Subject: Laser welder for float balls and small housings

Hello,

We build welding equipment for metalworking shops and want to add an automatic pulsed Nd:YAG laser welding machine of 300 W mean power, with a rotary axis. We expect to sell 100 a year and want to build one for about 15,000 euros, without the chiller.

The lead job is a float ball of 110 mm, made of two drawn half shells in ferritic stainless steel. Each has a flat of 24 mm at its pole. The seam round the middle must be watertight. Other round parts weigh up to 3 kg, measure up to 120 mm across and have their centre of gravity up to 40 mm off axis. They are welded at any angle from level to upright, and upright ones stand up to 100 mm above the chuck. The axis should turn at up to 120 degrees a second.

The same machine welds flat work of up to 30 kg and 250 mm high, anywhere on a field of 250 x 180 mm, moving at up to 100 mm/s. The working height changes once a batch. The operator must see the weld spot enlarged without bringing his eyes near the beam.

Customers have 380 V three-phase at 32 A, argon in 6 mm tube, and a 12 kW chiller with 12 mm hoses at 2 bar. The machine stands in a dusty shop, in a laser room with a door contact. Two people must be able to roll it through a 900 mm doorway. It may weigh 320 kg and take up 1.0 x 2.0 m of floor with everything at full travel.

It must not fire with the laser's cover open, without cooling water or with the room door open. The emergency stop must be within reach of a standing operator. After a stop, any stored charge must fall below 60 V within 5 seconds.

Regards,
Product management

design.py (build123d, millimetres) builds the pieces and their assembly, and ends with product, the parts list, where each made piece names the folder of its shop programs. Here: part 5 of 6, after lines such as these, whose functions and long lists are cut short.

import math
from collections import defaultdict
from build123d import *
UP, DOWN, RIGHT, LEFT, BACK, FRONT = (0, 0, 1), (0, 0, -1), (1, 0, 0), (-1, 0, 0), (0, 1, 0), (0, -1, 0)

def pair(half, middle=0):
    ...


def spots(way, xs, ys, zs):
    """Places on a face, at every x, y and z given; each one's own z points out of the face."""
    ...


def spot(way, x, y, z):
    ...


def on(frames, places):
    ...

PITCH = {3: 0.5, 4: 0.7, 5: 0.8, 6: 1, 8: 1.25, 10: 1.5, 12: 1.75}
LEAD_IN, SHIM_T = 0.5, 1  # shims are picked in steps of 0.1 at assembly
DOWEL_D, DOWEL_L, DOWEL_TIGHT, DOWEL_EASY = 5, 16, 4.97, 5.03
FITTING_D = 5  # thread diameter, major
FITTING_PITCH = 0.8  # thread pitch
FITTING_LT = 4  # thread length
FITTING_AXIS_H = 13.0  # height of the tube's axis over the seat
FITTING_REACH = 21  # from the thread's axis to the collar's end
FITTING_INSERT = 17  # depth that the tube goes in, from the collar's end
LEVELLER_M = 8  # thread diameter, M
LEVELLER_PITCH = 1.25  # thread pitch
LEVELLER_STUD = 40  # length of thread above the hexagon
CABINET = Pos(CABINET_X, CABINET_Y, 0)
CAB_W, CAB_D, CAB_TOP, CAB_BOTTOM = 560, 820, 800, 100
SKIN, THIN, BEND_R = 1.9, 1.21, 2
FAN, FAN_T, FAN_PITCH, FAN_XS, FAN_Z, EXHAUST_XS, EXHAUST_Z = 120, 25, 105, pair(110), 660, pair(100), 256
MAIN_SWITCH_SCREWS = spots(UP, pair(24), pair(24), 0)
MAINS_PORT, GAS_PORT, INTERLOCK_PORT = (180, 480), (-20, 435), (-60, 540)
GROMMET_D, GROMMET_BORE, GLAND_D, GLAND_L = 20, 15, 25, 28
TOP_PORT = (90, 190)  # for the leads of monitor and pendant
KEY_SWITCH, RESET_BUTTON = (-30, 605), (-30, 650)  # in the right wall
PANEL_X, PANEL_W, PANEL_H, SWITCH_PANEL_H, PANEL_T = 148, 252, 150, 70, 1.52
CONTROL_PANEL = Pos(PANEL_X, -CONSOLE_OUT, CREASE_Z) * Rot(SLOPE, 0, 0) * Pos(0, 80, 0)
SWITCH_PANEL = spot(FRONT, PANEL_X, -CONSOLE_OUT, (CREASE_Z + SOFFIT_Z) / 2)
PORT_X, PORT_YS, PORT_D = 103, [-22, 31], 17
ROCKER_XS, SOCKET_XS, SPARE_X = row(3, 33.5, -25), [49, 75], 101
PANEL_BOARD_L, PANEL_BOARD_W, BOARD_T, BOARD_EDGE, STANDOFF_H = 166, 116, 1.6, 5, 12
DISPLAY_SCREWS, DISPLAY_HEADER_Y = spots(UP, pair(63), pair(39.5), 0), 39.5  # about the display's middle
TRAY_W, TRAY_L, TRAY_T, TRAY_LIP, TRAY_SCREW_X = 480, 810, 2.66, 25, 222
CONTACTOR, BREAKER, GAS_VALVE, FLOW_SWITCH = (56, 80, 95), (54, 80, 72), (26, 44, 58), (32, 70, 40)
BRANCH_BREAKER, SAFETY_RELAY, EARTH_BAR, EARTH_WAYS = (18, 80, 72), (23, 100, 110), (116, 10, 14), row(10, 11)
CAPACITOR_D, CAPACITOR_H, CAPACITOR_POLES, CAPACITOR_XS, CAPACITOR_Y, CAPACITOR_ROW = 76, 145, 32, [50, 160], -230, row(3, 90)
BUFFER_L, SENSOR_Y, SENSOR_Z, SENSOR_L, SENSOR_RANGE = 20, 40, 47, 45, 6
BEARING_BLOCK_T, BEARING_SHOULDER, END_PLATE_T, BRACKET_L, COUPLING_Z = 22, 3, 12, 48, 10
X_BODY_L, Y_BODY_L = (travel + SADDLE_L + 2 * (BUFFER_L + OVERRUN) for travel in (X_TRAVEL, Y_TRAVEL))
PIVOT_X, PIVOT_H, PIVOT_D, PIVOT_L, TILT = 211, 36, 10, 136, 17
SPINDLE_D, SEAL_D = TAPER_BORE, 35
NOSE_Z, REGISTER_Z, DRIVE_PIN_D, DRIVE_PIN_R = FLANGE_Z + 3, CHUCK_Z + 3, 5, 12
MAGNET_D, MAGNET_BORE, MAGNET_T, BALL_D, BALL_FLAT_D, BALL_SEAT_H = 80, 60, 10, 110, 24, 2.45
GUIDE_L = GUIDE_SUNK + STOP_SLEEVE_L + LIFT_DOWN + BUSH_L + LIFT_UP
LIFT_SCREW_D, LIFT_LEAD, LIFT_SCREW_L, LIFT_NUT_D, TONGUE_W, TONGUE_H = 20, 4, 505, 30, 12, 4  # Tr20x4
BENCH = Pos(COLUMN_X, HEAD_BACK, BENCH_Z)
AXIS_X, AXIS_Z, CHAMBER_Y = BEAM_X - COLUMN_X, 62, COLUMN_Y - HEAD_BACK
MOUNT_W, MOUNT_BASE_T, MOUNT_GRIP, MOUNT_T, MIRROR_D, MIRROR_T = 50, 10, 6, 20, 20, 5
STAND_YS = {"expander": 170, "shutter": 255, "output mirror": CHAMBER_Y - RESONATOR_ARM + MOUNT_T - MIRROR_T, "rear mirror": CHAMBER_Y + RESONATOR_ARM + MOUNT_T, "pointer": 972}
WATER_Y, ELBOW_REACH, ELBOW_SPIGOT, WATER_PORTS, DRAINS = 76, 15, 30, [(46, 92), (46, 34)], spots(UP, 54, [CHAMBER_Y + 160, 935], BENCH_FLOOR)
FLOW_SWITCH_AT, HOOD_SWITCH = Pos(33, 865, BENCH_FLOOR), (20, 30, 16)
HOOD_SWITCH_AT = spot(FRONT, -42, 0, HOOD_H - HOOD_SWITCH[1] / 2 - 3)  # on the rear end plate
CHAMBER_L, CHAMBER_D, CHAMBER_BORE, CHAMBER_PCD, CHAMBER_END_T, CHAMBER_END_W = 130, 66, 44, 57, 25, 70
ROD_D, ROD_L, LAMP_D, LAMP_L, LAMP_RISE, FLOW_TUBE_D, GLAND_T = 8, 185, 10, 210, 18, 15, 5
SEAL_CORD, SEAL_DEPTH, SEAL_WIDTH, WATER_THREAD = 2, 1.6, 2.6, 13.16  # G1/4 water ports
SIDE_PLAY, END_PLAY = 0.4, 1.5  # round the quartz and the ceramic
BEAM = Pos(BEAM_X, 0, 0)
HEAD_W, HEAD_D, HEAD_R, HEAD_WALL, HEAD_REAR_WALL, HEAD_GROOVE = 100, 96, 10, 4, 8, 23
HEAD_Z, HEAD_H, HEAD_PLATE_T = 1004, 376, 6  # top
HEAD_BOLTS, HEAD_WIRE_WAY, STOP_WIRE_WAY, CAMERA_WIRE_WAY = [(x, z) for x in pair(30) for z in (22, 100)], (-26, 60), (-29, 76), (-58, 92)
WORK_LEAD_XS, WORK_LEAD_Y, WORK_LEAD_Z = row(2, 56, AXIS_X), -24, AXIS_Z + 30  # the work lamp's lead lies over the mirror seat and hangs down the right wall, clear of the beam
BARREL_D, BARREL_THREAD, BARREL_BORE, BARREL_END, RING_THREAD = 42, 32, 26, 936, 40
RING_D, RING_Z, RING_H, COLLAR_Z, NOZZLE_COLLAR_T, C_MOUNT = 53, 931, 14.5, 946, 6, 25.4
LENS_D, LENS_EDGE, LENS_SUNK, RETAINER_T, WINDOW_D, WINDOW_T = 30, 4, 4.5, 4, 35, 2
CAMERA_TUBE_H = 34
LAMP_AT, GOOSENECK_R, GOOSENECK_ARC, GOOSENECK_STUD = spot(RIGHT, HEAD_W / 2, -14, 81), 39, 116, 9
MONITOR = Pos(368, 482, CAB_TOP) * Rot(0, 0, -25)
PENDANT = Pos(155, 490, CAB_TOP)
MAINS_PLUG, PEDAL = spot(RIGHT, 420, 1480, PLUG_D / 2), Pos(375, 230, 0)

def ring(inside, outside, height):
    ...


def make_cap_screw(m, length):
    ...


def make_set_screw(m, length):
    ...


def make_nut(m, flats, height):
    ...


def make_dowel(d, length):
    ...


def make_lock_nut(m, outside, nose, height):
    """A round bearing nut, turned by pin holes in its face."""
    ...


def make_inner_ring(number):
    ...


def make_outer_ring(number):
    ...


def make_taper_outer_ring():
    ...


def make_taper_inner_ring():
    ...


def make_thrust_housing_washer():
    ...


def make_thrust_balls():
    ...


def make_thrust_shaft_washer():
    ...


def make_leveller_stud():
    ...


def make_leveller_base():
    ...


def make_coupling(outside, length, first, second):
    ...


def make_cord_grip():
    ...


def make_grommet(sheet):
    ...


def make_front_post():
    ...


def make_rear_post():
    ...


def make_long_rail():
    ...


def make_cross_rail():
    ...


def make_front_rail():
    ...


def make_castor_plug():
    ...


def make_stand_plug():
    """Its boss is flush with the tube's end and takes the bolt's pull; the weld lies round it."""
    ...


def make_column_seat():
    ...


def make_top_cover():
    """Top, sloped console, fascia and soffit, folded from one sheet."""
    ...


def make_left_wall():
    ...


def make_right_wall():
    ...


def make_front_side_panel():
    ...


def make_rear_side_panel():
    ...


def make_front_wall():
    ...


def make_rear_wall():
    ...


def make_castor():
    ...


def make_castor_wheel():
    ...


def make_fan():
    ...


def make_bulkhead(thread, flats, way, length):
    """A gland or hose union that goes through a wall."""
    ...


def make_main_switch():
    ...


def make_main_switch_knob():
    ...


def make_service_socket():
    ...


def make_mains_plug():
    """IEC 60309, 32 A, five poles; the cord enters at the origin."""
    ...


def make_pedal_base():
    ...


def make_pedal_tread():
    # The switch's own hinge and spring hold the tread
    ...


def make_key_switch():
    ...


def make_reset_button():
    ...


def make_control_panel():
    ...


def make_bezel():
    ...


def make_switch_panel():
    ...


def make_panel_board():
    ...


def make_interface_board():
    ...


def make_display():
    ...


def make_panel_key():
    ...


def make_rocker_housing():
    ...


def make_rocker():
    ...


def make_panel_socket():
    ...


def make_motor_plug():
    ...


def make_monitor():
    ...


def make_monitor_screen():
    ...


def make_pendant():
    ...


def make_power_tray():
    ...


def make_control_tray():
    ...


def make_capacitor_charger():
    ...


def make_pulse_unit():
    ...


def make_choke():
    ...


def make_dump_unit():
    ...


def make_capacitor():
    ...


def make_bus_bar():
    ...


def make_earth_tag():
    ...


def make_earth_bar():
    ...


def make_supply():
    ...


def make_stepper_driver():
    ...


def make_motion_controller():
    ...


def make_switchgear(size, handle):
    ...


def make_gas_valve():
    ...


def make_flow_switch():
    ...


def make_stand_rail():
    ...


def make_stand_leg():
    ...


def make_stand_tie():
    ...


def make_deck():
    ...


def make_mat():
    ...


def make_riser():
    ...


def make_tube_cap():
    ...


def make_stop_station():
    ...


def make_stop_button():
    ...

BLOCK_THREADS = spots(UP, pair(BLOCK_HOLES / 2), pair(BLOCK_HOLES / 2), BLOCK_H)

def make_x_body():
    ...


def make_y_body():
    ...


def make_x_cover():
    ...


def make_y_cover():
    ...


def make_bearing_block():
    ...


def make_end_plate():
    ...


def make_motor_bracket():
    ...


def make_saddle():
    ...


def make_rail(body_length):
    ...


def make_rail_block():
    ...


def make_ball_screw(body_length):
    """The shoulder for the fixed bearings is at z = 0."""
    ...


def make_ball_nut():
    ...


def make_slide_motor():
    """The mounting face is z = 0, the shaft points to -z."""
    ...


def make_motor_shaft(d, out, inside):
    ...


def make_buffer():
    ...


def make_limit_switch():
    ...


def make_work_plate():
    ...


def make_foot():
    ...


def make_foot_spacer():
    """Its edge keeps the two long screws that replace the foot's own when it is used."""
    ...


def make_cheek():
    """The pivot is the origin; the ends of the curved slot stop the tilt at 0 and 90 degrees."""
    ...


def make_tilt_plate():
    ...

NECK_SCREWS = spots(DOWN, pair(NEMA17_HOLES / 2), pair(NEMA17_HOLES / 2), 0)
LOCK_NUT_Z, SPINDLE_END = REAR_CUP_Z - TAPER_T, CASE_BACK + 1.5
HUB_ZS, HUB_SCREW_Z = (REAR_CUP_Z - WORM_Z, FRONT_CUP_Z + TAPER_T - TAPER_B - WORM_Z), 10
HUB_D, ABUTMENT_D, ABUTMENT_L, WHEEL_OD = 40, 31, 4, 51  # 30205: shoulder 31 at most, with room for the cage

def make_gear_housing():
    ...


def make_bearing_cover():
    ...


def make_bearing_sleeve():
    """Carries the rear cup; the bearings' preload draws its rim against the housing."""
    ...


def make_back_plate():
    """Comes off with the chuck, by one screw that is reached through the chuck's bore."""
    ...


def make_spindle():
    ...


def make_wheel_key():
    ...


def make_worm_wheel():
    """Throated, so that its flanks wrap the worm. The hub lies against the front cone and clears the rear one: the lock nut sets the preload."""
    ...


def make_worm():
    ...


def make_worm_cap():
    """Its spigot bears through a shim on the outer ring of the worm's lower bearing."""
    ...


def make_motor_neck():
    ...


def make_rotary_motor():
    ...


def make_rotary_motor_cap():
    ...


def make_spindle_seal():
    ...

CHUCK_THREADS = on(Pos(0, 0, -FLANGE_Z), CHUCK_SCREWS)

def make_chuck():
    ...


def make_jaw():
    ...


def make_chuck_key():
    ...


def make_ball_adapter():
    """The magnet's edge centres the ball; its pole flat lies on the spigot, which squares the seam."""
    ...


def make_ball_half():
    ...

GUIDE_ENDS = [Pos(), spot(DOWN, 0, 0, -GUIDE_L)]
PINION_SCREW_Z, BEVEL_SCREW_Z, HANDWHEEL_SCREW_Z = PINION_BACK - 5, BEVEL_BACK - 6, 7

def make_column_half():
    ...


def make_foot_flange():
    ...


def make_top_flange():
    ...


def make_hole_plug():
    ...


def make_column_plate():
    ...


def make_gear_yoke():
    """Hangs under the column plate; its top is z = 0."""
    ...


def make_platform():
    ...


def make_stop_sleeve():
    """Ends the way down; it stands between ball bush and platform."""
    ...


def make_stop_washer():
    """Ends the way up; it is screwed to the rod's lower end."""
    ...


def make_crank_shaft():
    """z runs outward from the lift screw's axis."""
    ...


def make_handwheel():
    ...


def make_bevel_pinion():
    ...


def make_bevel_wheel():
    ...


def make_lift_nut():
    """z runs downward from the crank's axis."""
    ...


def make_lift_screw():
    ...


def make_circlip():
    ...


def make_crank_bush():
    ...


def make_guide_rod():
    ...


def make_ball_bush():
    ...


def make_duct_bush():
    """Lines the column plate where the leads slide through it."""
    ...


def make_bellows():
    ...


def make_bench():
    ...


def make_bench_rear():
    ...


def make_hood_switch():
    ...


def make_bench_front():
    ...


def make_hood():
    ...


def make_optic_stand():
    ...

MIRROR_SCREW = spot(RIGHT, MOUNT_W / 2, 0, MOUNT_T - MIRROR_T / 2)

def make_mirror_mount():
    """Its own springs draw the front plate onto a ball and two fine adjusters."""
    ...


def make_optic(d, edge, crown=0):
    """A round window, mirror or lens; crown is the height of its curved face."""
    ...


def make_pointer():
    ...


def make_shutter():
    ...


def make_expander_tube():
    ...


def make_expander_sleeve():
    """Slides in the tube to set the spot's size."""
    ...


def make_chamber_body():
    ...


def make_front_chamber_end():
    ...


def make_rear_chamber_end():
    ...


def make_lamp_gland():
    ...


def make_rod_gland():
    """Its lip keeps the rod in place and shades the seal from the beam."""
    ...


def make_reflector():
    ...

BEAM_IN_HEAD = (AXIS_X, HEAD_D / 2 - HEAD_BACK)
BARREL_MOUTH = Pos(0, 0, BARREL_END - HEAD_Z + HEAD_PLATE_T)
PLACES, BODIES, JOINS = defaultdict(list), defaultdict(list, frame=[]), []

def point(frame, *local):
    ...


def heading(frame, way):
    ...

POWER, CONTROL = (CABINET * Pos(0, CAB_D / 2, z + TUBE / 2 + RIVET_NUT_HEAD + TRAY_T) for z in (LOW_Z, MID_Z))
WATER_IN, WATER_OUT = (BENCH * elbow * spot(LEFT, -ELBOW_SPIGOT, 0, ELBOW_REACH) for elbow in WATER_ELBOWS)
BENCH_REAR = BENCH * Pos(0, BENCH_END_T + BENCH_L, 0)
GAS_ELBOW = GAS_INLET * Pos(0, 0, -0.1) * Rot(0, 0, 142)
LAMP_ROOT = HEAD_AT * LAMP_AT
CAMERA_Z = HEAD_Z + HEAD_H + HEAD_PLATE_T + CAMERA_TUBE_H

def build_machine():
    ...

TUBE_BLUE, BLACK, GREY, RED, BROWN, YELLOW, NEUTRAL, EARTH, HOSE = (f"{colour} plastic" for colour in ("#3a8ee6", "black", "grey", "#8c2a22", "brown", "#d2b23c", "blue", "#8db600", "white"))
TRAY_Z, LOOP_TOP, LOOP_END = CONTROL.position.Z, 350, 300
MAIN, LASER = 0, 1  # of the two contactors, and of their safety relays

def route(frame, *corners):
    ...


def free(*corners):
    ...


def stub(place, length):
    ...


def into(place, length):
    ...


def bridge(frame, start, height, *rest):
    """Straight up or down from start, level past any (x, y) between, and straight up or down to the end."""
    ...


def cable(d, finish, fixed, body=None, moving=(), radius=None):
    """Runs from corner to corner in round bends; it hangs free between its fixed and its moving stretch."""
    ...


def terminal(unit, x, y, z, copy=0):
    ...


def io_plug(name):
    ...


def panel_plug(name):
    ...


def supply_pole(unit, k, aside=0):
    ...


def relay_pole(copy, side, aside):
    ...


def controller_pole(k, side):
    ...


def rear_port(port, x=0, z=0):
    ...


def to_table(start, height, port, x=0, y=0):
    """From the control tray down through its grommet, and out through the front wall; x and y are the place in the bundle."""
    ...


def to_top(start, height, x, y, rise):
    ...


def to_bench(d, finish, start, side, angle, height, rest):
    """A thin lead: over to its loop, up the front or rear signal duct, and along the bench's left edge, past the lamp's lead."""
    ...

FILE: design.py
def control_wiring():
    yield cable(5, RED, bridge(CONTROL, supply_pole("Control supply", 0), 50, io_plug("supply")))
    yield cable(5, GREY, bridge(CONTROL, io_plug("controller"), 60, controller_pole(11, 1)))
    yield cable(4, GREY, bridge(CONTROL, io_plug("gas"), 125, terminal("Gas valve", 0, 0, GAS_VALVE[2])))
    for copy, contactor, relay in ((MAIN, "main contactor", "stop relay"), (LASER, "laser contactor", "laser relay")):
        reset = CABINET * spot(LEFT, CAB_W / 2 - 44, RESET_BUTTON[0], RESET_BUTTON[1] + 5 - 10 * copy)
        yield cable(4, GREY, bridge(CONTROL, io_plug(contactor), 168, terminal("Contactor", -20, -14, CONTACTOR[2], copy)))
        yield cable(4, GREY, bridge(CONTROL, io_plug(relay), 184 - 8 * copy, relay_pole(copy, -1, 7)))
        yield cable(4, GREY, bridge(CONTROL, relay_pole(copy, 1, 7), 176 - 10 * copy, terminal("Contactor", -20, 14, CONTACTOR[2], copy)))
        yield cable(4, GREY, stub(CONTROL * Pos(relay_pole(copy, 1, -7)), 120) + into(reset, 25))
    yield cable(4, GREY, stub(CONTROL * Pos(io_plug("remote")), 182) + route(CONTROL, (-40, 290, 193)) + into(rear_port(INTERLOCK_PORT) * Pos(0, 0, 10), 30))
    for name, x in zip(("left fan", "right fan"), FAN_XS):
        yield cable(4, BLACK, bridge(CONTROL, io_plug(name), 155, (x, CAB_D / 2 - SKIN - FAN_T / 2, FAN_Z - FAN / 2 - TRAY_Z)))
    for name, x in zip(("lamp switch", "pointer switch", "laser switch"), ROCKER_XS):
        yield cable(5, GREY, stub(CONTROL * Pos(io_plug(name)), 110) + into(CABINET * SWITCH_PANEL * spot(DOWN, x, 0, PANEL_T - 12.5), 50))
    yield cable(4, GREY, stub(CONTROL * Pos(io_plug("key")), 100) + into(CABINET * spot(LEFT, CAB_W / 2 - 44, *KEY_SWITCH), 25))
    yield cable(5, GREY, stub(CONTROL * Pos(io_plug("panel")), 190) + into(panel_plug("interface"), 60))
    port = CABINET * CONTROL_PANEL * Pos(PORT_X, PORT_YS[0], 0)
    for x, finish in ((-1.25, RED), (1.25, BLACK)):
        hanging = free((367 + x, 346, 660), (346 + x, 342, 590), (312 + x, 335, 540), (345 + x, 300, 300))
        yield cable(1.6, finish, stub(panel_plug("pedal") * Pos(x, 0, 0), 22 + x) + route(port, (x, 0, -40 - x), (x, 0, 16)) + hanging + route(PEDAL, (x, 70, 7), (x, 0, 7)), radius=30)
    yield cable(4, BLACK, to_top(io_plug("monitor"), 250, 3.8, -1, GLAND_L + 30) + into(MONITOR * spot(BACK, -65, 20, 30), 50))
    yield cable(5, BLACK, to_top(controller_pole(11, -1), 100, -1, 3.6, GLAND_L + 42) + into(PENDANT * spot(BACK, 0, 80, 7), 40))


def bench_wiring():
    def plug(name):
        return route(CONTROL, io_plug(name))

    solenoid = (AXIS_X - 9, STAND_YS["shutter"] - 26, AXIS_Z - 16)
    yield to_bench(4, GREY, plug("shutter"), -1, 252, 56, route(BENCH, (-45, *solenoid[1:]), solenoid))
    x, z = HEAD_WIRE_WAY
    over_seat = [(side, WORK_LEAD_Y, WORK_LEAD_Z) for side in WORK_LEAD_XS]
    lamp = route(BENCH, (-60, 160, 63), (x, 50, z), (x, WORK_LEAD_Y, z), *over_seat) + into(LAMP_ROOT * spot(DOWN, 0, 0, -GOOSENECK_STUD), 11)
    yield to_bench(3, BLACK, plug("work lamp"), -1, 180, 63, lamp)
    x, z = STOP_WIRE_WAY
    yield to_bench(5, YELLOW, bridge(CONTROL, relay_pole(MAIN, -1, -7), 200, (-30, -250, 250)), -1, 324, z, route(BENCH, (-60, 160, z), (x, 50, z), (x, -HEAD_D, z)))
    video = stub(MONITOR * spot(BACK, -45, 20, 30), 75) + route(CABINET * Pos(*TOP_PORT, CAB_TOP), (-2.4, -3, GLAND_L + 40))
    x, z = CAMERA_WIRE_WAY
    for d, start, angle, aside, socket in ((3, video, 36, 1.4, (0, 0, 60)), (2.5, plug("camera"), 108, -1.6, (-12, 0, 50))):
        way = route(BENCH, (x, 50, z + aside), (x, -30, z + aside), (x, -30, 240 + 4 * aside))
        yield to_bench(d, BLACK, start, -1, angle, z + 2 * aside, way + into(BEAM * Pos(0, 0, CAMERA_Z) * Pos(socket), 32))
    pointer = BENCH * spot(BACK, AXIS_X, STAND_YS["pointer"] - MOUNT_T + MIRROR_T, AXIS_Z)
    yield to_bench(3, BLACK, plug("pointer"), 1, 45, 65, route(BENCH, (-40, STAND_YS["pointer"] + 25, AXIS_Z)) + into(pointer, 40))
    flow = BENCH * FLOW_SWITCH_AT * spot(LEFT, -FLOW_SWITCH[0] / 2, 0, 25)
    yield to_bench(4, GREY, plug("flow"), 1, 225, 72, into(flow, 55))
    hood = BENCH_REAR * HOOD_SWITCH_AT * Pos(0, 0, HOOD_SWITCH[2])
    yield to_bench(4, GREY, plug("hood"), 1, 315, 80, into(hood, 40))


def hoses():
    flow_in, flow_out = (BENCH * FLOW_SWITCH_AT * spot(way, 0, way[1] * (FLOW_SWITCH[1] / 2 + 16), 22) for way in (FRONT, BACK))
    gas_out, gas_in = (CONTROL * spot(way, *terminal("Gas valve", 0, way[1] * (GAS_VALVE[1] / 2 + 12), 14)) for way in (FRONT, BACK))
    feed, back = (BENCH_REAR * spot(FRONT, x, 0, z) for x, z in WATER_PORTS)
    yield cable(12, HOSE, (), "bench", stub(WATER_IN, 32) + into(feed, 200), 45)
    x, z = WATER_PORTS[1]
    past_mirror = route(BENCH, (x, STAND_YS["rear mirror"] - 30, z), (x, STAND_YS["rear mirror"] + 20, z))
    yield cable(12, HOSE, (), "bench", stub(WATER_OUT, 20) + past_mirror + into(flow_in, 12), 45)
    yield cable(12, HOSE, (), "bench", stub(flow_out, 12) + into(back, 58), 45)
    yield cable(6, TUBE_BLUE, stub(rear_port(GAS_PORT), 25) + into(gas_in, 12))
    inside = stub(gas_out, 60) + route(CONTROL, (-150, 180, 14), (-215, 130, 14), (-215, -200, 14), (-215, -290, 36)) + to_table((0, 0, 0), 36, "gas")[2:]
    coil = free((-150, 330, 300), (-160, 240, 440), (-142, 232, 560), (-54, 335, 465), (50, 425, 395), (110, 300, 410), (-42, 192, 416), (-150, 213, 430), (-158, 215, 495), (-125, 213, 540))
    yield cable(6, TUBE_BLUE, inside + coil, "bench", into(BEAM * GAS_ELBOW * spot(RIGHT, FITTING_REACH - FITTING_INSERT, 0, FITTING_AXIS_H), 19), 34)


# ---------------------------------------------------------------- Pieces

STEEL, SHEET, GALVANISED, FREE_CUTTING = "mild steel S235", "steel DC01", "galvanised steel DX51D", "free-cutting steel 11SMnPb30"
ALUMINIUM, EXTRUDED, BRASS, ACETAL, HARD = "aluminium 6061-T6", "aluminium 6063-T6", "brass C360", "acetal (POM)", "bearing steel"
BLUE, STAND_BLUE, PALE, WHITE = "#27437f paint", "#2a5c9e paint", "#d3d5ca paint", "#e9e9e6 paint"
ANODISED, BLACKENED, GROUND, BLACK_PLASTIC, RUBBER = "#18181a anodised", "blackened steel", "ground steel", "black plastic", "black rubber"
CASTOR = "heavy-duty swivel castor 75 x 45, stem M12 x 25, brake, 200 kg"
ROCKER = "lit rocker switch 21 x 24, cut-out 19.2 x 22, 2-pole, 6 A, 24 V lamp"
VIDEO = "video monitor 8 inch on a stand, 24 V 8 W"
ISOLATOR = "main isolator switch, 3 poles, 400 V 32 A, four M4 on 48 x 48"
STOP = "emergency stop station, 40 mm head, twist release, 2 NC"
X_RAIL, Y_RAIL = (f"profile rail and carriage 15, standard, {length - 10} long, 11.4 kN" for length in (X_BODY_L, Y_BODY_L))
X_SCREW, Y_SCREW = (f"ball screw and nut 16 x 10, C5, thread {length + BEARING_SHOULDER} long, 10.8 kN" for length in (X_BODY_L, Y_BODY_L))
SLIDE_MOTOR = "NEMA stepper motor 23, 56 x 76, D shaft 8, 1.9 N m, 2.8 A"
ROTARY_MOTOR = "NEMA stepper motor 17, 42 x 60, D shaft 5, 0.65 N m, 2.1 A"
TAPER = "taper roller bearing 30205, 25 x 52 x 16.25"
THRUST = "thrust ball bearing 51106, 30 x 47 x 11"
FITTING = "push-in elbow M5, 6 mm tube, swivelling, 10 bar"
LEVELLER = "levelling foot M8 x 40, base 40, 200 kg"
FOOT_SWITCH = "foot switch with guard, 1 NO, 24 V 1 A"
CHUCK = "three-jaw scroll chuck K11-100"
LIFT_SCREW = f"rolled lead screw Tr20x4 x {LIFT_SCREW_L} with bronze nut, end and nut machined to drawing by the supplier"
ANGULAR = "angular contact ball bearing 7001, 12 x 28 x 8, matched for preload"
WORK_LAMP = "gooseneck LED work lamp, blue, 24 V 1 W"


def thread(d, pitch, start, end, male=True, place=Location()):
    return {"male": male, "d": d, "pitch": pitch, "from": point(place, 0, 0, start), "to": point(place, 0, 0, end)}


def tapped(places, m, depth):
    return [thread(m, PITCH[m], 0, -depth, False, place) for place in places]


def made(folder, material, finish, *threads):
    return {"folder": folder, "material": material, "finish": finish, **({"threads": threads} if threads else {})}


def bought(name, material, finish, grams, *threads):
    return {"bought": name, "material": material, "finish": finish, "grams": grams, **({"threads": threads} if threads else {})}


PIECES = {
    "Front post": made("front_post", STEEL, BLUE),
    "Rear post": made("rear_post", STEEL, BLUE),
    "Long rail": made("long_rail", STEEL, BLUE),
    "Cross rail": made("cross_rail", STEEL, BLUE),
    "Front rail": made("front_rail", STEEL, BLUE),
    "Castor plug": made("castor_plug", STEEL, BLUE),
    "Column seat": made("column_seat", STEEL, BLUE),
    "Front wall": made("front_wall", SHEET, BLUE),
    "Top cover": made("top_cover", SHEET, BLUE),
    "Left wall": made("left_wall", SHEET, BLUE),
    "Right wall": made("right_wall", SHEET, BLUE),
    "Rear wall": made("rear_wall", SHEET, BLUE),
    "Front side panel": made("front_side_panel", SHEET, PALE),
    "Rear side panel": made("rear_side_panel", SHEET, PALE),
    "Castor": bought(CASTOR, "steel", "zinc steel", 580, thread(12, 1.75, 0, 25)),
    "Castor wheel": bought(CASTOR, "PA6", "dark grey plastic", 220),
    "Fan": bought("axial fan 120 x 120 x 25, 24 V 4 W, 135 m3/h", "PBT", BLACK_PLASTIC, 160),
    "Mains gland": bought("cable gland M32 x 1.5, cable 11 to 21 mm, nylon", "PA6", "light grey plastic", 32, thread(32, 1.5, 0, -12)),
    "Mains gland nut": bought("gland locknut M32 x 1.5, nylon", "PA6", "light grey plastic", 6, thread(32, 1.5, 0, 7, False)),
    "Gas union": bought("push-in bulkhead union, 6 mm tube, 10 bar", "brass", "nickel", 28, thread(14, 1, 0, -12)),
    "Gas union nut": bought("bulkhead nut M14x1", "brass", "nickel", 4, thread(14, 1, 0, 4, False)),
    "Water union": bought("push-in bulkhead union, 12 mm hose, 10 bar", "stainless steel 316", "stainless steel", 75, thread(20, 1, 0, -12)),
    "Cable gland": bought("cable gland M25 x 1.5 with multi-hole insert, nylon", "PA6", BLACK_PLASTIC, 18, thread(GLAND_D, 1.5, 0, -12)),
    "Cable gland nut": bought("gland locknut M25 x 1.5, nylon", "PA6", BLACK_PLASTIC, 3, thread(GLAND_D, 1.5, 0, 6, False)),
    "Cord grip": bought("snap-in strain relief bushing, hole 17, cord 3 to 5", "PA6", BLACK_PLASTIC, 1.2),
    "Main switch": bought(ISOLATOR, "PA6", BLACK_PLASTIC, 170, *tapped(on(Rot(180, 0, 0), MAIN_SWITCH_SCREWS), 4, 12)),
    "Main switch knob": bought(ISOLATOR, "ABS", "grey plastic", 36),
    "Wall grommet": bought("rubber grommet for a 20 mm hole, 20 x 15, 2 mm panel", "rubber", RUBBER, 2),
    "Tray grommet": bought("rubber grommet for a 20 mm hole, 20 x 15, 3 mm panel", "rubber", RUBBER, 2),
    "Service socket": bought("snap-in panel outlet 230 V 10 A", "PC", BLACK_PLASTIC, 28),
    "Key switch": bought("panel key switch 22 mm, 2 positions, maintained, 1 NO, 24 V 3 A", "PA6", BLACK_PLASTIC, 55, thread(22, 1.5, 0, -12)),
    "Key switch nut": bought("panel nut M22x1.5", "PA6", "grey plastic", 3, thread(22, 1.5, 0, 6, False)),
    "Reset button": bought("flush push button 22 mm, momentary, 2 NO, 24 V 3 A", "PA6", "blue plastic", 40, thread(22, 1.5, 0, -12)),
    "Control panel": made("control_panel", SHEET, WHITE),
    "Switch panel": made("switch_panel", SHEET, WHITE),
    "Bezel": made("bezel", "PC", "#2f7fd0 plastic"),
    "Panel board": made("panel_board", "FR4", "green"),
    "Interface board": made("interface_board", "FR4", "green"),
    "Stand-off": {"bought": "STANDOFF M3x12"},
    "Display": bought("backlit graphic LCD module 5.4 inch, serial, 5 V 1 W", "PC", "#f4f8ff plastic", 150, *tapped(on(Rot(180, 0, 0), DISPLAY_SCREWS), 3, 6)),
    "Panel key": bought("tactile switch 12 x 12 with cap, 24 V 50 mA", "PA6", "light grey plastic", 2),
    "Rocker housing": bought(ROCKER, "PA6", BLACK_PLASTIC, 5.2),
    "Green rocker": bought(ROCKER, "PC", "#17805e plastic", 1.8),
    "Red rocker": bought(ROCKER, "PC", "#c01830 plastic", 1.8),
    "Motor socket": bought("round panel socket 12 mm, 4 pins, 125 V, 5 A", "zinc", "nickel", 6, thread(12, 1, 0, -6.5), thread(12, 1, 2, 9.5)),
    "Spare socket": bought("round panel socket 12 mm, 2 pins, 125 V, 5 A", "zinc", "nickel", 6, thread(12, 1, 0, -6.5)),
    "Socket nut": bought("panel nut M12x1", "brass", "nickel", 1, thread(12, 1, 0, 2, False)),
    "Motor plug": bought("GX aviation plug GX12-4, 4 contacts, 125 V, 5 A", "zinc", "nickel", 13, thread(12, 1, 3.5, 9.5, False)),
    "Interlock socket": bought("round panel socket 12 mm, 2 pins, 125 V, 5 A", "zinc", "nickel", 6, thread(12, 1, 0, -6.5), thread(12, 1, 2, 9.5)),
    "Interlock plug": bought("GX aviation plug GX12-2, 2 contacts, 125 V, 5 A, left open for the room's door contact", "zinc", "nickel", 13, thread(12, 1, 3.5, 9.5, False)),
    "Monitor": bought(VIDEO, "ABS", BLACK_PLASTIC, 520),
    "Monitor screen": bought(VIDEO, "PC", "#8d92d8 plastic", 60),
    "Pendant": bought("teach pendant of the motion controller, 24 V 2 W", "ABS", BLACK_PLASTIC, 260),
    "Mains plug": bought("industrial mains plug IEC 60309, 5 poles, 400 V 32 A", "PA6", "red plastic", 280),
    "Pedal base": bought(FOOT_SWITCH, "ABS", BLACK_PLASTIC, 200),
    "Pedal tread": bought(FOOT_SWITCH, "ABS", BLACK_PLASTIC, 50),
    "Power tray": made("power_tray", GALVANISED, "zinc steel"),
    "Control tray": made("control_tray", GALVANISED, "zinc steel"),
    "Bus bar": made("bus_bar", "copper", "copper"),
    "Capacitor charger": bought("capacitor charger, IGBT bridge and transformer, 380 V three-phase 10 kW, 500 V out", "steel", "grey paint", 36000),
    "Pulse unit": bought("IGBT lamp pulse unit with simmer and ignition, 500 V 600 A, 0.2 to 20 ms", "aluminium", "aluminium", 9500),
    "Choke": bought("pulse choke 60 uH, 600 A peak, 120 A rms", "steel", "dark grey paint", 3600),
    "Capacitor": bought("electrolytic capacitor 3300 uF 500 V, ripple 20 A, 76 x 145, M8 stud", "aluminium", "dark blue plastic", 950, thread(8, 1.25, 0, -14), *tapped(spots(UP, pair(CAPACITOR_POLES / 2), 0, CAPACITOR_H), 5, 10)),
    "Control supply": bought("switch-mode power supply with mounting ears, 230 V in, 24 V 6.5 A out", "aluminium", "aluminium", 660),
    "Motor supply": bought("switch-mode power supply with mounting ears, 230 V in, 48 V 7.3 A out", "aluminium", "aluminium", 760),
    "Stepper driver": bought("microstepping driver 20 to 50 V 4.2 A", "aluminium", "black paint", 280),
    "Motion controller": bought("three-axis motion controller, 24 V 8 W", "steel", "grey paint", 550),
    "Contactor": bought("contactor, 3 poles and a mirror contact, 400 V 40 A, coil 24 V 6 W", "PA6", "grey plastic", 850),
    "Safety relay": bought("safety relay, two channels, monitored manual reset, 2 NO 6 A, 24 V 2 W", "PA6", "yellow plastic", 190),
    "Breaker": bought("circuit breaker, 3 poles, 400 V 32 A", "PA6", "white plastic", 360),
    "Branch breaker": bought("circuit breaker with 30 mA residual-current trip, 1 pole and neutral, 230 V 10 A", "PA6", "white plastic", 120),
    "Earth bar": bought("protective earth bar, 10 ways, 10 mm2", "brass", "brass", 150),
    "Dump unit": bought("capacitor dump unit, 82 ohm 3 kJ behind a normally closed relay, coil 24 V 2 W", "aluminium", "aluminium", 1100),
    "Gas valve": bought("solenoid gas valve 2/2, 6 mm push-in ports, 24 V 5 W", "brass", "brass", 190),
    "Flow switch": bought("water flow and over-temperature switch, 12 mm hose, 24 V 1 A", "PP", BLACK_PLASTIC, 90),
    "Earth tag": bought("ring terminal 5.3 for 4 mm2, protective earth", "copper", "tin", 2),
    "Toothed washer": bought("toothed lock washer DIN 6798 A 5.3", "spring steel", "zinc steel", 0.25),
    "Stand leg": made("stand_leg", STEEL, STAND_BLUE),
    "Stand rail": made("stand_rail", STEEL, STAND_BLUE),
    "Stand tie": made("stand_tie", STEEL, STAND_BLUE),
    "Stand plug": made("stand_plug", STEEL, STAND_BLUE),
    "Deck": made("deck", STEEL, STAND_BLUE),
    "Mat": made("mat", "rubber NBR", "#0f4a44 rubber"),
    "Riser": made("riser", ALUMINIUM, "aluminium"),
    "Levelling foot stud": bought(LEVELLER, "zinc steel", "zinc steel", 25.3, thread(LEVELLER_M, LEVELLER_PITCH, 0, LEVELLER_STUD)),
    "Levelling foot base": bought(LEVELLER, "pa6", BLACK_PLASTIC, 6.7),
    "Tube cap": bought("tube plug for square tube 31.75 x 3", "LDPE", BLACK_PLASTIC, 5),
    "Stop station": bought(STOP, "PC", "yellow plastic", 150),
    "Stop button": bought(STOP, "PA6", "red plastic", 28),
    "X body": made("x_body", EXTRUDED, "aluminium"),
    "Y body": made("y_body", EXTRUDED, "aluminium"),
    "X cover": made("x_cover", SHEET, WHITE),
    "Y cover": made("y_cover", SHEET, WHITE),
    "Saddle": made("saddle", ALUMINIUM, "aluminium"),
    "Bearing block": made("bearing_block", ALUMINIUM, "aluminium"),
    "End plate": made("end_plate", ALUMINIUM, "aluminium"),
    "Motor bracket": made("motor_bracket", ALUMINIUM, "aluminium"),
    "X rail": bought(X_RAIL, HARD, GROUND, 765),
    "Y rail": bought(Y_RAIL, HARD, GROUND, 520),
    "X rail block": bought(X_RAIL, HARD, GROUND, 180, *tapped(BLOCK_THREADS, 4, 5)),
    "Y rail block": bought(Y_RAIL, HARD, GROUND, 180, *tapped(BLOCK_THREADS, 4, 5)),
    "X ball screw": bought(X_SCREW, HARD, "bright steel", 860, thread(12, 1, -16, -26)),
    "Y ball screw": bought(Y_SCREW, HARD, "bright steel", 600, thread(12, 1, -16, -26)),
    "X ball nut": bought(X_SCREW, HARD, "grey steel", 240),
    "Y ball nut": bought(Y_SCREW, HARD, "grey steel", 240),
    "Lock nut M12x1": bought("bearing lock nut M12x1 with locking screws", "steel", BLACKENED, 15, thread(12, 1, 0, 8, False)),
    "Bearing 7001 inner ring": bought(ANGULAR, HARD, GROUND, 7),
    "Bearing 7001 outer ring": bought(ANGULAR, HARD, GROUND, 14),
    "Slide shim": bought("shim ring 20 x 28 x 1, steel, DIN 988", "steel", "bright steel", 2.3),
    "Slide coupling": bought("clamp coupling 25 x 30, bores 10 and 8, 5 N m", "aluminium", "aluminium", 32),
    "Slide motor": bought(SLIDE_MOTOR, "laminated steel", "black paint", 1020),
    "Slide motor shaft": bought(SLIDE_MOTOR, "steel", GROUND, 32),
    "Buffer": bought("polyurethane buffer 15 x 20, 90 Shore A, stud M4", "rubber", RUBBER, 7, thread(4, 0.7, 0, -10)),
    "Limit switch": bought("inductive proximity switch M8x1, 24 V NPN, range 6 mm on all metals", "brass", "nickel", 14, thread(8, 1, 0, SENSOR_L)),
    "Work plate": made("work_plate", ALUMINIUM, "aluminium"),
    "Foot": made("foot", STEEL, BLACKENED),
    "Foot spacer": made("foot_spacer", ALUMINIUM, "aluminium"),
    "Cheek": made("cheek", STEEL, BLACKENED),
    "Tilt plate": made("tilt_plate", ALUMINIUM, ANODISED),
    "Pivot shaft": bought("hardened and ground shaft 10 h6 x 136", "hardened shaft steel", GROUND, 84),
    "Clamp screw": {"bought": "ISO4762 M8x30"},
    "Gear housing": made("gear_housing", ALUMINIUM, "aluminium"),
    "Bearing cover": made("bearing_cover", ALUMINIUM, "aluminium"),
    "Spindle": made("spindle", "steel C45", "bright steel", thread(SPINDLE_D, 1.5, SPINDLE_END, LOCK_NUT_Z - 1)),
    "Bearing sleeve": made("bearing_sleeve", ALUMINIUM, "aluminium"),
    "Back plate": made("back_plate", "steel C45", "bright steel"),
    "Drive pin": {"bought": "ISO2338 5x12"},
    "Dowel": {"bought": "ISO2338 5x16"},
    "Worm shim": bought("shim ring 15 x 21 x 1, steel, DIN 988", "steel", "bright steel", 1.3),
    "Worm wheel": bought("stock worm wheel, throated, module 1, 48 teeth, 10 N m, finish-bored, keyed and tapped", "phosphor bronze", "bronze", 215, *tapped(spots(BACK, 0, HUB_D / 2, HUB_SCREW_Z), 5, 7.5)),
    "Worm": made("worm", "steel C45", "bright steel"),
    "Worm cap": made("worm_cap", ALUMINIUM, "aluminium"),
    "Motor neck": made("motor_neck", ALUMINIUM, "aluminium"),
    "Wheel key": bought("parallel key DIN6885 A 8 x 7 x 20, steel C45", "steel C45", "bright steel", 8),
    "Bearing cup": bought(TAPER, HARD, GROUND, 50),
    "Bearing cone": bought(TAPER, HARD, GROUND, 100),
    "Spindle seal": bought("rotary shaft seal 35 x 52 x 7, type A, nbr", "rubber", RUBBER, 16),
    "Lock nut M25x1.5": bought("bearing lock nut M25x1.5 with locking screws", "steel", BLACKENED, 30, thread(25, 1.5, 0, 7, False)),
    "Worm coupling": bought("clamp coupling 19 x 20, bores 8 and 5, 1.5 N m", "aluminium", "aluminium", 13),
    "Rotary motor": bought(ROTARY_MOTOR, "laminated steel", "#34343f paint", 465, *tapped(NECK_SCREWS, 3, 4.5)),
    "Rotary motor cap": bought(ROTARY_MOTOR, "aluminium", "aluminium", 28),
    "Rotary motor shaft": bought(ROTARY_MOTOR, "steel", GROUND, 10),
    "Chuck": bought(CHUCK, "steel", "bright steel", 2700, *tapped(CHUCK_THREADS, 8, 15)),
    "Jaw": bought(CHUCK, "steel", "grey steel", 120),
    "Chuck key": bought("chuck key, 8 mm square", "steel", BLACKENED, 130),
    "Ball adapter": made("ball_adapter", STEEL, "zinc steel"),
    "Ring magnet": bought("ferrite ring magnet 80 x 60 x 10", "ferrite", "dark grey", 108),
    "Ball half": {**bought("drawn half shell of a 110 mm float ball, the work", "stainless steel 430", "stainless steel", 145), "prop": True},
    "Foot flange": made("foot_flange", STEEL, WHITE),
    "Top flange": made("top_flange", STEEL, WHITE),
    "Column half": made("column_half", STEEL, WHITE),
    "Hole plug": bought("hole plug 19 mm", "LDPE", BLACK_PLASTIC, 1),
    "Column plate": made("column_plate", ALUMINIUM, "aluminium"),
    "Gear yoke": made("gear_yoke", ALUMINIUM, "aluminium"),
    "Platform": made("platform", ALUMINIUM, ANODISED),
    "Stop sleeve": made("stop_sleeve", ALUMINIUM, "aluminium"),
    "Stop washer": made("stop_washer", FREE_CUTTING, BLACKENED),
    "Crank shaft": made("crank_shaft", FREE_CUTTING, BLACKENED),
    "Handwheel": bought("disc handwheel 82 with handle, bore 12, tapped M5", "bakelite", BLACK_PLASTIC, 170, *tapped(spots(RIGHT, 14, 0, HANDWHEEL_SCREW_Z), 5, 8)),
    "Bevel pinion": bought("stock bevel gear, module 2, 16 teeth, finish-bored and tapped", "steel C45", "grey steel", 70, *tapped(spots(RIGHT, 12.5, 0, PINION_SCREW_Z), 5, 6.5)),
    "Bevel wheel": bought("stock bevel gear, module 2, 32 teeth, finish-bored and tapped", "steel C45", "grey steel", 230, *tapped(spots(RIGHT, 23, 0, BEVEL_SCREW_Z), 5, 8)),
    "Lift screw": bought(LIFT_SCREW, "steel C45", "bright steel", 1040, *tapped([Pos(0, 0, TONGUE_H)], 6, 14)),
    "Lift nut": bought(LIFT_SCREW, "bronze", "bronze", 220),
    "Circlip": {**bought("shaft circlip DIN 471 30 x 1.5, groove 28.6 x 1.6", "spring steel", BLACKENED, 4), "flexible": True},
    "Crank bush": bought("flanged sintered bush 12 x 18 x 8, flange 24 x 3", "sintered bronze", "bronze", 11),
    "Thrust bearing housing washer": bought(THRUST, HARD, GROUND, 25.5),
    "Thrust bearing balls": bought(THRUST, HARD, "bright steel", 17.2),
    "Thrust bearing shaft washer": bought(THRUST, HARD, GROUND, 26.2),
    "Guide rod": bought(f"hardened and ground shaft 30 h6 x {GUIDE_L}, both ends tapped M10", "hardened shaft steel", "chrome", 2760, *tapped(GUIDE_ENDS, 10, 22)),
    "Ball bush": bought("linear ball bush 30 x 45 x 123, long, square flange, 2490 N", HARD, GROUND, 720),
    "Duct bush": bought("nylon cable bush 16 x 20 x 19, rounded mouths", "PA6", BLACK_PLASTIC, 3),
    "Bellows": bought("pleated bellows 180 x 276, 80 to 450 long, hook-and-loop cuffs", "fabric", "black fabric", 520),

    "Bench": made("bench", EXTRUDED, ANODISED),
    "Bench front": made("bench_front", ALUMINIUM, ANODISED),
    "Bench rear": made("bench_rear", ALUMINIUM, ANODISED),
    "Hood": made("hood", "aluminium 5052-H32", "#1c1d1f paint"),
    "Hood switch": bought("plunger interlock switch, 1 NO, 24 V 3 A", "PA6", BLACK_PLASTIC, 15),
    "Optic stand": made("optic_stand", ALUMINIUM, ANODISED),
    "Mirror mount": bought("kinematic mirror mount 50 x 50 for 20 mm optics, ball pivot, two lockable adjusters of 0.25 pitch, springs 60 N", "aluminium", ANODISED, 115, *tapped([MIRROR_SCREW], 3, 15)),
    "Mirror screw": bought("nylon-tipped set screw M3x16", "steel", BLACKENED, 0.7, thread(3, 0.5, 0, -16)),
    "Rear mirror": bought("resonator mirror 20 x 5, 99.8% at 1064 nm", "glass", "clear", 3.5),
    "Output mirror": bought("output coupler 20 x 5, 60% at 1064 nm", "glass", "clear", 3.5),
    "Pointer": bought("red diode pointer module 650 nm, 24 V 0.5 W", "brass", "brass", 25),
    "Shutter": bought("spring-closed laser shutter with beam dump and position switch, 24 V 5 W", "aluminium", ANODISED, 140),
    "Expander tube": made("expander_tube", ALUMINIUM, ANODISED),
    "Expander sleeve": made("expander_sleeve", BRASS, "brass"),
    "Diverging lens": bought("silica lens 14 mm, plano-concave, f -60 mm", "glass", "clear", 1),
    "Collimating lens": bought("silica lens 20 mm, plano-convex, f 125 mm", "glass", "clear", 2.4),
    "Chamber body": made("chamber_body", "stainless steel 304", "stainless steel"),
    "Front chamber end": made("front_chamber_end", ACETAL, "white plastic"),
    "Rear chamber end": made("rear_chamber_end", ACETAL, "white plastic"),
    "Lamp gland": made("lamp_gland", ACETAL, "white plastic"),
    "Rod gland": made("rod_gland", "stainless steel 303", "stainless steel"),
    "Reflector": bought("glazed ceramic pump reflector 42 x 30 x 120.5", "ceramic", "white", 260),
    "Flow tube": bought("quartz flow tube 15 x 13 x 128.5", "glass", "clear", 13),
    "Laser rod": bought("Nd:YAG rod 8 x 185", "glass", "#c9a6d8 plastic", 42),
    "Flash lamp": bought("water-cooled xenon flash tube 10 x 238, 500 V", "glass", "clear", 30),
    "Lamp clamp": made("lamp_clamp", BRASS, "brass"),
    "Body seal": {"bought": "ORING 44x2"},
    "Rod seal": {"bought": "ORING 8x2"},
    "Lamp seal": {"bought": "ORING 10x2"},
    "Water elbow": bought("swivel hose elbow G1/4 with O-ring and hose nut, 12 mm hose", "PP", "white plastic", 9, thread(WATER_THREAD, 1.337, 0, -12)),
    "Head housing": made("head_housing", EXTRUDED, ANODISED),
    "Head plate": made("head_plate", ALUMINIUM, ANODISED, thread(BARREL_THREAD, 1, 0, HEAD_PLATE_T, False, Pos(*BEAM_IN_HEAD))),
    "Cable bush": bought("rubber cable bush 6 x 9 x 20", "rubber", RUBBER, 0.9),
    "Mirror seat": made("mirror_seat", ALUMINIUM, ANODISED),
    "Bending mirror": bought("dichroic mirror 32 x 40 x 3, 45 degrees, 1064 nm", "glass", "clear", 8.5),
    "Lens barrel": made("lens_barrel", ALUMINIUM, ANODISED, thread(BARREL_THREAD, 1, 2, HEAD_PLATE_T), thread(RING_THREAD, 1, 0, 11, True, BARREL_MOUTH), thread(BARREL_THREAD, 1, LENS_SUNK, 0, False, BARREL_MOUTH)),
    "Lens ring": made("lens_ring", ALUMINIUM, "polished aluminium", thread(RING_THREAD, 1, BARREL_END - RING_Z + 1.5, RING_H, False)),
    "Lens retainer": made("lens_retainer", BRASS, "brass", thread(BARREL_THREAD, 1, 0, RETAINER_T)),
    "Focus lens": bought("silica lens 30 mm, plano-convex, f 125 mm", "glass", "clear", 7),
    "Cover glass": bought("protective window 35 x 2", "glass", "clear", 4),
    "Glass cushion": {"bought": "ORING 31x2"},
    "Camera tube": made("camera_tube", ALUMINIUM, ANODISED, thread(BARREL_THREAD, 1, -2, -HEAD_PLATE_T), thread(C_MOUNT, 0.794, CAMERA_TUBE_H + 1.5, CAMERA_TUBE_H + 4.5)),
    "Camera lens": bought("achromat 25 mm, f 50 mm", "glass", "clear", 5),
    "Blocking filter": bought("1064 nm blocking filter 25 x 2", "glass", "clear", 2.5),
    "Camera": bought("C-mount CCD camera with crosshair, 24 V 2 W", "aluminium", "black paint", 120, thread(C_MOUNT, 0.794, 0, 7, False)),
    "Nozzle collar": made("nozzle_collar", ALUMINIUM, "polished aluminium"),
    "Nozzle post": made("nozzle_post", "stainless steel 303", "stainless steel"),
    "Gas block": made("gas_block", BRASS, "brass"),
    "Nozzle block": made("nozzle_block", BRASS, "brass"),
    "Gas pipe": made("gas_pipe", "stainless steel 304", "stainless steel"),
    "Nozzle": made("nozzle", "copper", "copper"),
    "Gas elbow": bought(FITTING, "pbt", TUBE_BLUE, 3.9),
    "Gas elbow stud": bought(FITTING, "brass", "nickel", 2.5, thread(FITTING_D, FITTING_PITCH, 0, -FITTING_LT)),
    "Gas elbow collar": bought(FITTING, "pom", TUBE_BLUE, 0.26),
    "Glare shield": made("glare_shield", "PC V0", "#6a4be0 plastic"),
    "Friction washer": bought("silicone washer 4 x 7 x 1.2", "silicone", RUBBER, 0.04),
    "Shield screw": bought("socket shoulder screw 4 x 4, M3", "stainless steel 303", BLACKENED, 1.4, thread(3, 0.5, 0, -5)),
    "Swivel eye": made("swivel_eye", ALUMINIUM, "aluminium"),
    "Eye screw": bought("knurled thumb screw M4x14, head 10", "stainless steel 303", "stainless steel", 8, thread(4, 0.7, 0, -14)),
    "Nozzle screw": bought("knurled thumb screw M4x14, head 7", "brass", "brass", 3, thread(4, 0.7, 0, -14)),
    "Gooseneck": bought(WORK_LAMP, "steel", "chrome", 16, thread(8, 1, 0, -GOOSENECK_STUD)),
    "Lamp head": bought(WORK_LAMP, "aluminium", "aluminium", 28),
    "Lamp lens": bought(WORK_LAMP, "PC", "#4a48ff plastic", 2),
    "Screw M8x25": {"bought": "ISO4762 M8x25", "finish": "zinc steel"},
    "Button screw M3x6": {"bought": "ISO7380 M3x6", "finish": "zinc steel"},
    "Countersunk screw M5x20": {"bought": "ISO10642 M5x20", "finish": "zinc steel"},
    "Washer M8": {"bought": "ISO7089 M8"},
    "Washer M5": {"bought": "ISO7089 M5"},
    "Washer M6": {"bought": "ISO7089 M6"},
    "Clinch nut M3": {"bought": "CLINCH M3"},
    "Clinch nut M4": {"bought": "CLINCH M4"},
    "Clinch nut M5": {"bought": "CLINCH M5"},
    "Rivet nut": bought("blind rivet nut M4, reduced head, sheet 0.5-3, steel", "zinc steel", "zinc steel", 1.1, thread(4, 0.7, -5.5, -10, False)),
    "Nylon insert nut": {"bought": "ISO10511 M4"},
    "Nut M8": {"bought": "ISO4032 M8"},
    "Nut M8x1": {"bought": "ISO4035 M8x1"},
    "Bearing 608 inner ring": {"bought": "BEARING 608"},
    "Bearing 608 outer ring": {"bought": "BEARING 608"},
    "Bearing 6000 inner ring": {"bought": "BEARING 6000"},
    "Bearing 6000 outer ring": {"bought": "BEARING 6000"},
    "Button screw M3x10": {"bought": "ISO7380 M3x10"},
    "Button screw M4x6": {"bought": "ISO7380 M4x6"},
    "Button screw M4x8": {"bought": "ISO7380 M4x8"},
    "Button screw M4x16": {"bought": "ISO7380 M4x16"},
    "Button screw M4x35": {"bought": "ISO7380 M4x35"},
    "Countersunk screw M6x20": {"bought": "ISO10642 M6x20"},
    "Countersunk screw M8x20": {"bought": "ISO10642 M8x20"},
    "Countersunk screw M10x30": {"bought": "ISO10642 M10x30"},
    "Screw M3x12": {"bought": "ISO4762 M3x12"},
    "Screw M4x8": {"bought": "ISO4762 M4x8"},
    "Screw M4x10": {"bought": "ISO4762 M4x10"},
    "Screw M4x16": {"bought": "ISO4762 M4x16"},
    "Screw M4x20": {"bought": "ISO4762 M4x20"},
    "Screw M4x25": {"bought": "ISO4762 M4x25"},
    "Screw M4x30": {"bought": "ISO4762 M4x30"},
    "Screw M5x8": {"bought": "ISO4762 M5x8"},
    "Screw M5x10": {"bought": "ISO4762 M5x10"},
    "Screw M5x16": {"bought": "ISO4762 M5x16"},
    "Screw M5x20": {"bought": "ISO4762 M5x20"},
    "Screw M5x65": {"bought": "ISO4762 M5x65"},
    "Screw M6x16": {"bought": "ISO4762 M6x16"},
    "Screw M6x20": {"bought": "ISO4762 M6x20"},
    "Screw M6x25": {"bought": "ISO4762 M6x25"},
    "Screw M6x40": {"bought": "ISO4762 M6x40"},
    "Screw M8x20": {"bought": "ISO4762 M8x20"},
    "Screw M10x20": {"bought": "ISO4762 M10x20"},
    "Set screw M3x5": {"bought": "ISO4026 M3x5"},
    "Set screw M5x6": {"bought": "ISO4026 M5x6"},
    "Set screw M5x8": {"bought": "ISO4026 M5x8"},
    "Set screw M5x10": {"bought": "ISO4026 M5x10"},
    "Set screw M5x12": {"bought": "ISO4026 M5x12"},
}


def copies(name, part):
    return [place * part for place in PLACES[name]]


def joint(name, kind, carrier, body, place, axis, **more):
    return {"name": name, "type": kind, "on": carrier, "moves": body, "at": point(place, 0, 0, 0), "axis": heading(place, axis), **more}


if __name__ == "__main__":
    order = build_machine()
    assembly = Compound(children=[
        *copies("Front post", make_front_post()),  # Front post
        *copies("Rear post", make_rear_post()),  # Rear post
        *copies("Long rail", make_long_rail()),  # Long rail
        *copies("Cross rail", make_cross_rail()),  # Cross rail
        *copies("Front rail", make_front_rail()),  # Front rail
        *copies("Castor plug", make_castor_plug()),  # Castor plug
        *copies("Column seat", make_column_seat()),  # Column seat
        *copies("Front wall", make_front_wall()),  # Front wall
        *copies("Top cover", make_top_cover()),  # Top cover
        *copies("Left wall", make_left_wall()),  # Left wall
        *copies("Right wall", make_right_wall()),  # Right wall
        *copies("Rear wall", make_rear_wall()),  # Rear wall
        *copies("Front side panel", make_front_side_panel()),  # Front side panel
        *copies("Rear side panel", make_rear_side_panel()),  # Rear side panel
        *copies("Castor", make_castor()),  # Castor
        *copies("Castor wheel", make_castor_wheel()),  # Castor wheel
        *copies("Fan", make_fan()),  # Fan
        *copies("Mains gland", make_bulkhead(32, 36, 16, 35)),  # Mains gland
        *copies("Mains gland nut", make_nut(32, 41, 7)),  # Mains gland nut
        *copies("Gas union", make_bulkhead(14, 17, 6, 16)),  # Gas union
        *copies("Gas union nut", make_nut(14, 17, 4)),  # Gas union nut
        *copies("Water union", make_bulkhead(20, 24, 12, 30)),  # Water union
        *copies("Cable gland", make_bulkhead(GLAND_D, 29, GROMMET_BORE, GLAND_L)),  # Cable gland
        *copies("Cable gland nut", make_nut(GLAND_D, 32, 6)),  # Cable gland nut
        *copies("Cord grip", make_cord_grip()),  # Cord grip
        *copies("Main switch", make_main_switch()),  # Main switch
        *copies("Main switch knob", make_main_switch_knob()),  # Main switch knob
        *copies("Wall grommet", make_grommet(SKIN)),  # Wall grommet
        *copies("Tray grommet", make_grommet(TRAY_T)),  # Tray grommet
        *copies("Service socket", make_service_socket()),  # Service socket
        *copies("Key switch", make_key_switch()),  # Key switch
        *copies("Key switch nut", make_nut(22, 27, 6)),  # Key switch nut
        *copies("Reset button", make_reset_button()),  # Reset button
        *copies("Control panel", make_control_panel()),  # Control panel
        *copies("Switch panel", make_switch_panel()),  # Switch panel
        *copies("Bezel", make_bezel()),  # Bezel
        *copies("Panel board", make_panel_board()),  # Panel board
        *copies("Interface board", make_interface_board()),  # Interface board
        *copies("Stand-off", ring(3, 4.2, STANDOFF_H)),  # Stand-off
        *copies("Display", make_display()),  # Display
        *copies("Panel key", make_panel_key()),  # Panel key
        *copies("Rocker housing", make_rocker_housing()),  # Rocker housing
        *copies("Green rocker", make_rocker()),  # Green rocker
        *copies("Red rocker", make_rocker()),  # Red rocker
        *copies("Motor socket", make_panel_socket()),  # Motor socket
        *copies("Spare socket", make_panel_socket()),  # Spare socket
        *copies("Socket nut", make_nut(12, 14, 2)),  # Socket nut
        *copies("Motor plug", make_motor_plug()),  # Motor plug
        *copies("Interlock socket", make_panel_socket()),  # Interlock socket
        *copies("Interlock plug", make_motor_plug()),  # Interlock plug
        *copies("Monitor", make_monitor()),  # Monitor
        *copies("Monitor screen", make_monitor_screen()),  # Monitor screen
        *copies("Pendant", make_pendant()),  # Pendant
        *copies("Mains plug", make_mains_plug()),  # Mains plug
        *copies("Pedal base", make_pedal_base()),  # Pedal base
        *copies("Pedal tread", make_pedal_tread()),  # Pedal tread
        *copies("Power tray", make_power_tray()),  # Power tray
        *copies("Control tray", make_control_tray()),  # Control tray
        *copies("Bus bar", make_bus_bar()),  # Bus bar
        *copies("Capacitor charger", make_capacitor_charger()),  # Capacitor charger
        *copies("Pulse unit", make_pulse_unit()),  # Pulse unit
        *copies("Choke", make_choke()),  # Choke
        *copies("Capacitor", make_capacitor()),  # Capacitor
        *copies("Control supply", make_supply()),  # Control supply
        *copies("Motor supply", make_supply()),  # Motor supply
        *copies("Stepper driver", make_stepper_driver()),  # Stepper driver
        *copies("Motion controller", make_motion_controller()),  # Motion controller
        *copies("Contactor", make_switchgear(CONTACTOR, 16)),  # Contactor
        *copies("Safety relay", make_switchgear(SAFETY_RELAY, 6)),  # Safety relay
        *copies("Breaker", make_switchgear(BREAKER, 48)),  # Breaker
        *copies("Branch breaker", make_switchgear(BRANCH_BREAKER, 14)),  # Branch breaker
        *copies("Earth bar", make_earth_bar()),  # Earth bar
        *copies("Dump unit", make_dump_unit()),  # Dump unit
        *copies("Gas valve", make_gas_valve()),  # Gas valve
        *copies("Flow switch", make_flow_switch()),  # Flow switch
        *copies("Earth tag", make_earth_tag()),  # Earth tag
        *copies("Toothed washer", ring(5.3, 10, 0.6)),  # Toothed washer
        *copies("Stand leg", make_stand_leg()),  # Stand leg
        *copies("Stand rail", make_stand_rail()),  # Stand rail
        *copies("Stand tie", make_stand_tie()),  # Stand tie
        *copies("Stand plug", make_stand_plug()),  # Stand plug
        *copies("Deck", make_deck()),  # Deck
        *copies("Mat", make_mat()),  # Mat
        *copies("Riser", make_riser()),  # Riser
        *copies("Levelling foot stud", make_leveller_stud()),  # Levelling foot stud
        *copies("Levelling foot base", make_leveller_base()),  # Levelling foot base
        *copies("Tube cap", make_tube_cap()),  # Tube cap
        *copies("Stop station", make_stop_station()),  # Stop station
        *copies("Stop button", make_stop_button()),  # Stop button
        *copies("X body", make_x_body()),  # X body
        *copies("Y body", make_y_body()),  # Y body
        *copies("X cover", make_x_cover()),  # X cover
        *copies("Y cover", make_y_cover()),  # Y cover
        *copies("Saddle", make_saddle()),  # Saddle
        *copies("Bearing block", make_bearing_block()),  # Bearing block
        *copies("End plate", make_end_plate()),  # End plate
        *copies("Motor bracket", make_motor_bracket()),  # Motor bracket
        *copies("X rail", make_rail(X_BODY_L)),  # X rail
        *copies("Y rail", make_rail(Y_BODY_L)),  # Y rail
        *copies("X rail block", make_rail_block()),  # X rail block
        *copies("Y rail block", make_rail_block()),  # Y rail block
        *copies("X ball screw", make_ball_screw(X_BODY_L)),  # X ball screw
        *copies("Y ball screw", make_ball_screw(Y_BODY_L)),  # Y ball screw
        *copies("X ball nut", make_ball_nut()),  # X ball nut
        *copies("Y ball nut", make_ball_nut()),  # Y ball nut
        *copies("Lock nut M12x1", make_lock_nut(12, 22, 17, 8)),  # Lock nut M12x1
        *copies("Bearing 7001 inner ring", make_inner_ring("7001")),  # Bearing 7001 inner ring
        *copies("Bearing 7001 outer ring", make_outer_ring("7001")),  # Bearing 7001 outer ring
        *copies("Slide shim", ring(20, 27.9, SHIM_T)),  # Slide shim
        *copies("Slide coupling", make_coupling(25, 30, 10, 8)),  # Slide coupling
        *copies("Slide motor", make_slide_motor()),  # Slide motor
        *copies("Slide motor shaft", make_motor_shaft(8, 21, 60)),  # Slide motor shaft
        *copies("Buffer", make_buffer()),  # Buffer
        *copies("Limit switch", make_limit_switch()),  # Limit switch
        *copies("Work plate", make_work_plate()),  # Work plate
        *copies("Foot", make_foot()),  # Foot
        *copies("Foot spacer", make_foot_spacer()),  # Foot spacer
        *copies("Cheek", make_cheek()),  # Cheek
        *copies("Tilt plate", make_tilt_plate()),  # Tilt plate
        *copies("Pivot shaft", make_dowel(PIVOT_D, PIVOT_L)),  # Pivot shaft
        *copies("Clamp screw", make_cap_screw(8, 30)),  # Clamp screw
        *copies("Gear housing", make_gear_housing()),  # Gear housing
        *copies("Bearing cover", make_bearing_cover()),  # Bearing cover
        *copies("Spindle", make_spindle()),  # Spindle
        *copies("Bearing sleeve", make_bearing_sleeve()),  # Bearing sleeve
        *copies("Back plate", make_back_plate()),  # Back plate
        *copies("Drive pin", make_dowel(DRIVE_PIN_D, 12)),  # Drive pin
        *copies("Dowel", make_dowel(DOWEL_D, DOWEL_L)),  # Dowel
        *copies("Worm shim", ring(15, 21, SHIM_T)),  # Worm shim
        *copies("Worm wheel", make_worm_wheel()),  # Worm wheel
        *copies("Worm", make_worm()),  # Worm
        *copies("Worm cap", make_worm_cap()),  # Worm cap
        *copies("Motor neck", make_motor_neck()),  # Motor neck
        *copies("Wheel key", make_wheel_key()),  # Wheel key
        *copies("Bearing cup", make_taper_outer_ring()),  # Bearing cup
        *copies("Bearing cone", make_taper_inner_ring()),  # Bearing cone
        *copies("Spindle seal", make_spindle_seal()),  # Spindle seal
        *copies("Lock nut M25x1.5", make_lock_nut(25, 38, 32, 7)),  # Lock nut M25x1.5
        *copies("Worm coupling", make_coupling(19, 20, 8, 5)),  # Worm coupling
        *copies("Rotary motor", make_rotary_motor()),  # Rotary motor
        *copies("Rotary motor cap", make_rotary_motor_cap()),  # Rotary motor cap
        *copies("Rotary motor shaft", make_motor_shaft(5, 24, 45)),  # Rotary motor shaft
        *copies("Chuck", make_chuck()),  # Chuck
        *copies("Jaw", make_jaw()),  # Jaw
        *copies("Chuck key", make_chuck_key()),  # Chuck key
        *copies("Ball adapter", make_ball_adapter()),  # Ball adapter
        *copies("Ring magnet", ring(MAGNET_BORE, MAGNET_D, MAGNET_T)),  # Ring magnet
        *copies("Ball half", make_ball_half()),  # Ball half
        *copies("Foot flange", make_foot_flange()),  # Foot flange
        *copies("Top flange", make_top_flange()),  # Top flange
        *copies("Column half", make_column_half()),  # Column half
        *copies("Hole plug", make_hole_plug()),  # Hole plug
        *copies("Column plate", make_column_plate()),  # Column plate
        *copies("Gear yoke", make_gear_yoke()),  # Gear yoke
        *copies("Platform", make_platform()),  # Platform
        *copies("Stop sleeve", make_stop_sleeve()),  # Stop sleeve
        *copies("Stop washer", make_stop_washer()),  # Stop washer
        *copies("Crank shaft", make_crank_shaft()),  # Crank shaft
        *copies("Handwheel", make_handwheel()),  # Handwheel
        *copies("Bevel pinion", make_bevel_pinion()),  # Bevel pinion
        *copies("Bevel wheel", make_bevel_wheel()),  # Bevel wheel
        *copies("Lift screw", make_lift_screw()),  # Lift screw
        *copies("Lift nut", make_lift_nut()),  # Lift nut
        *copies("Circlip", make_circlip()),  # Circlip
        *copies("Crank bush", make_crank_bush()),  # Crank bush
        *copies("Thrust bearing housing washer", make_thrust_housing_washer()),  # Thrust bearing housing washer
        *copies("Thrust bearing balls", make_thrust_balls()),  # Thrust bearing balls
        *copies("Thrust bearing shaft washer", make_thrust_shaft_washer()),  # Thrust bearing shaft washer
        *copies("Guide rod", make_guide_rod()),  # Guide rod
        *copies("Ball bush", make_ball_bush()),  # Ball bush
        *copies("Duct bush", make_duct_bush()),  # Duct bush
        *copies("Bellows", make_bellows()),  # Bellows
        *copies("Bench", make_bench()),  # Bench
        *copies("Bench front", make_bench_front()),  # Bench front
        *copies("Bench rear", make_bench_rear()),  # Bench rear
        *copies("Hood", make_hood()),  # Hood
        *copies("Hood switch", make_hood_switch()),  # Hood switch
        *copies("Optic stand", make_optic_stand()),  # Optic stand
        *copies("Mirror mount", make_mirror_mount()),  # Mirror mount
        *copies("Mirror screw", make_set_screw(3, 16)),  # Mirror screw
        *copies("Rear mirror", make_optic(MIRROR_D, MIRROR_T)),  # Rear mirror
        *copies("Output mirror", make_optic(MIRROR_D, MIRROR_T)),  # Output mirror
        *copies("Pointer", make_pointer()),  # Pointer
        *copies("Shutter", make_shutter()),  # Shutter
        *copies("Expander tube", make_expander_tube()),  # Expander tube
        *copies("Expander sleeve", make_expander_sleeve()),  # Expander sleeve
        *copies("Diverging lens", make_optic(14, 3, -0.8)),  # Diverging lens
        *copies("Collimating lens", make_optic(MIRROR_D, 3, 0.9)),  # Collimating lens
        *copies("Chamber body", make_chamber_body()),  # Chamber body
        *copies("Front chamber end", make_front_chamber_end()),  # Front chamber end
        *copies("Rear chamber end", make_rear_chamber_end()),  # Rear chamber end
        *copies("Lamp gland", make_lamp_gland()),  # Lamp gland
        *copies("Rod gland", make_rod_gland()),  # Rod gland
        *copies("Reflector", make_reflector()),  # Reflector
        *copies("Flow tube", ring(13, FLOW_TUBE_D, CHAMBER_L - END_PLAY)),  # Flow tube
        *copies("Laser rod", make_optic(ROD_D, ROD_L)),  # Laser rod
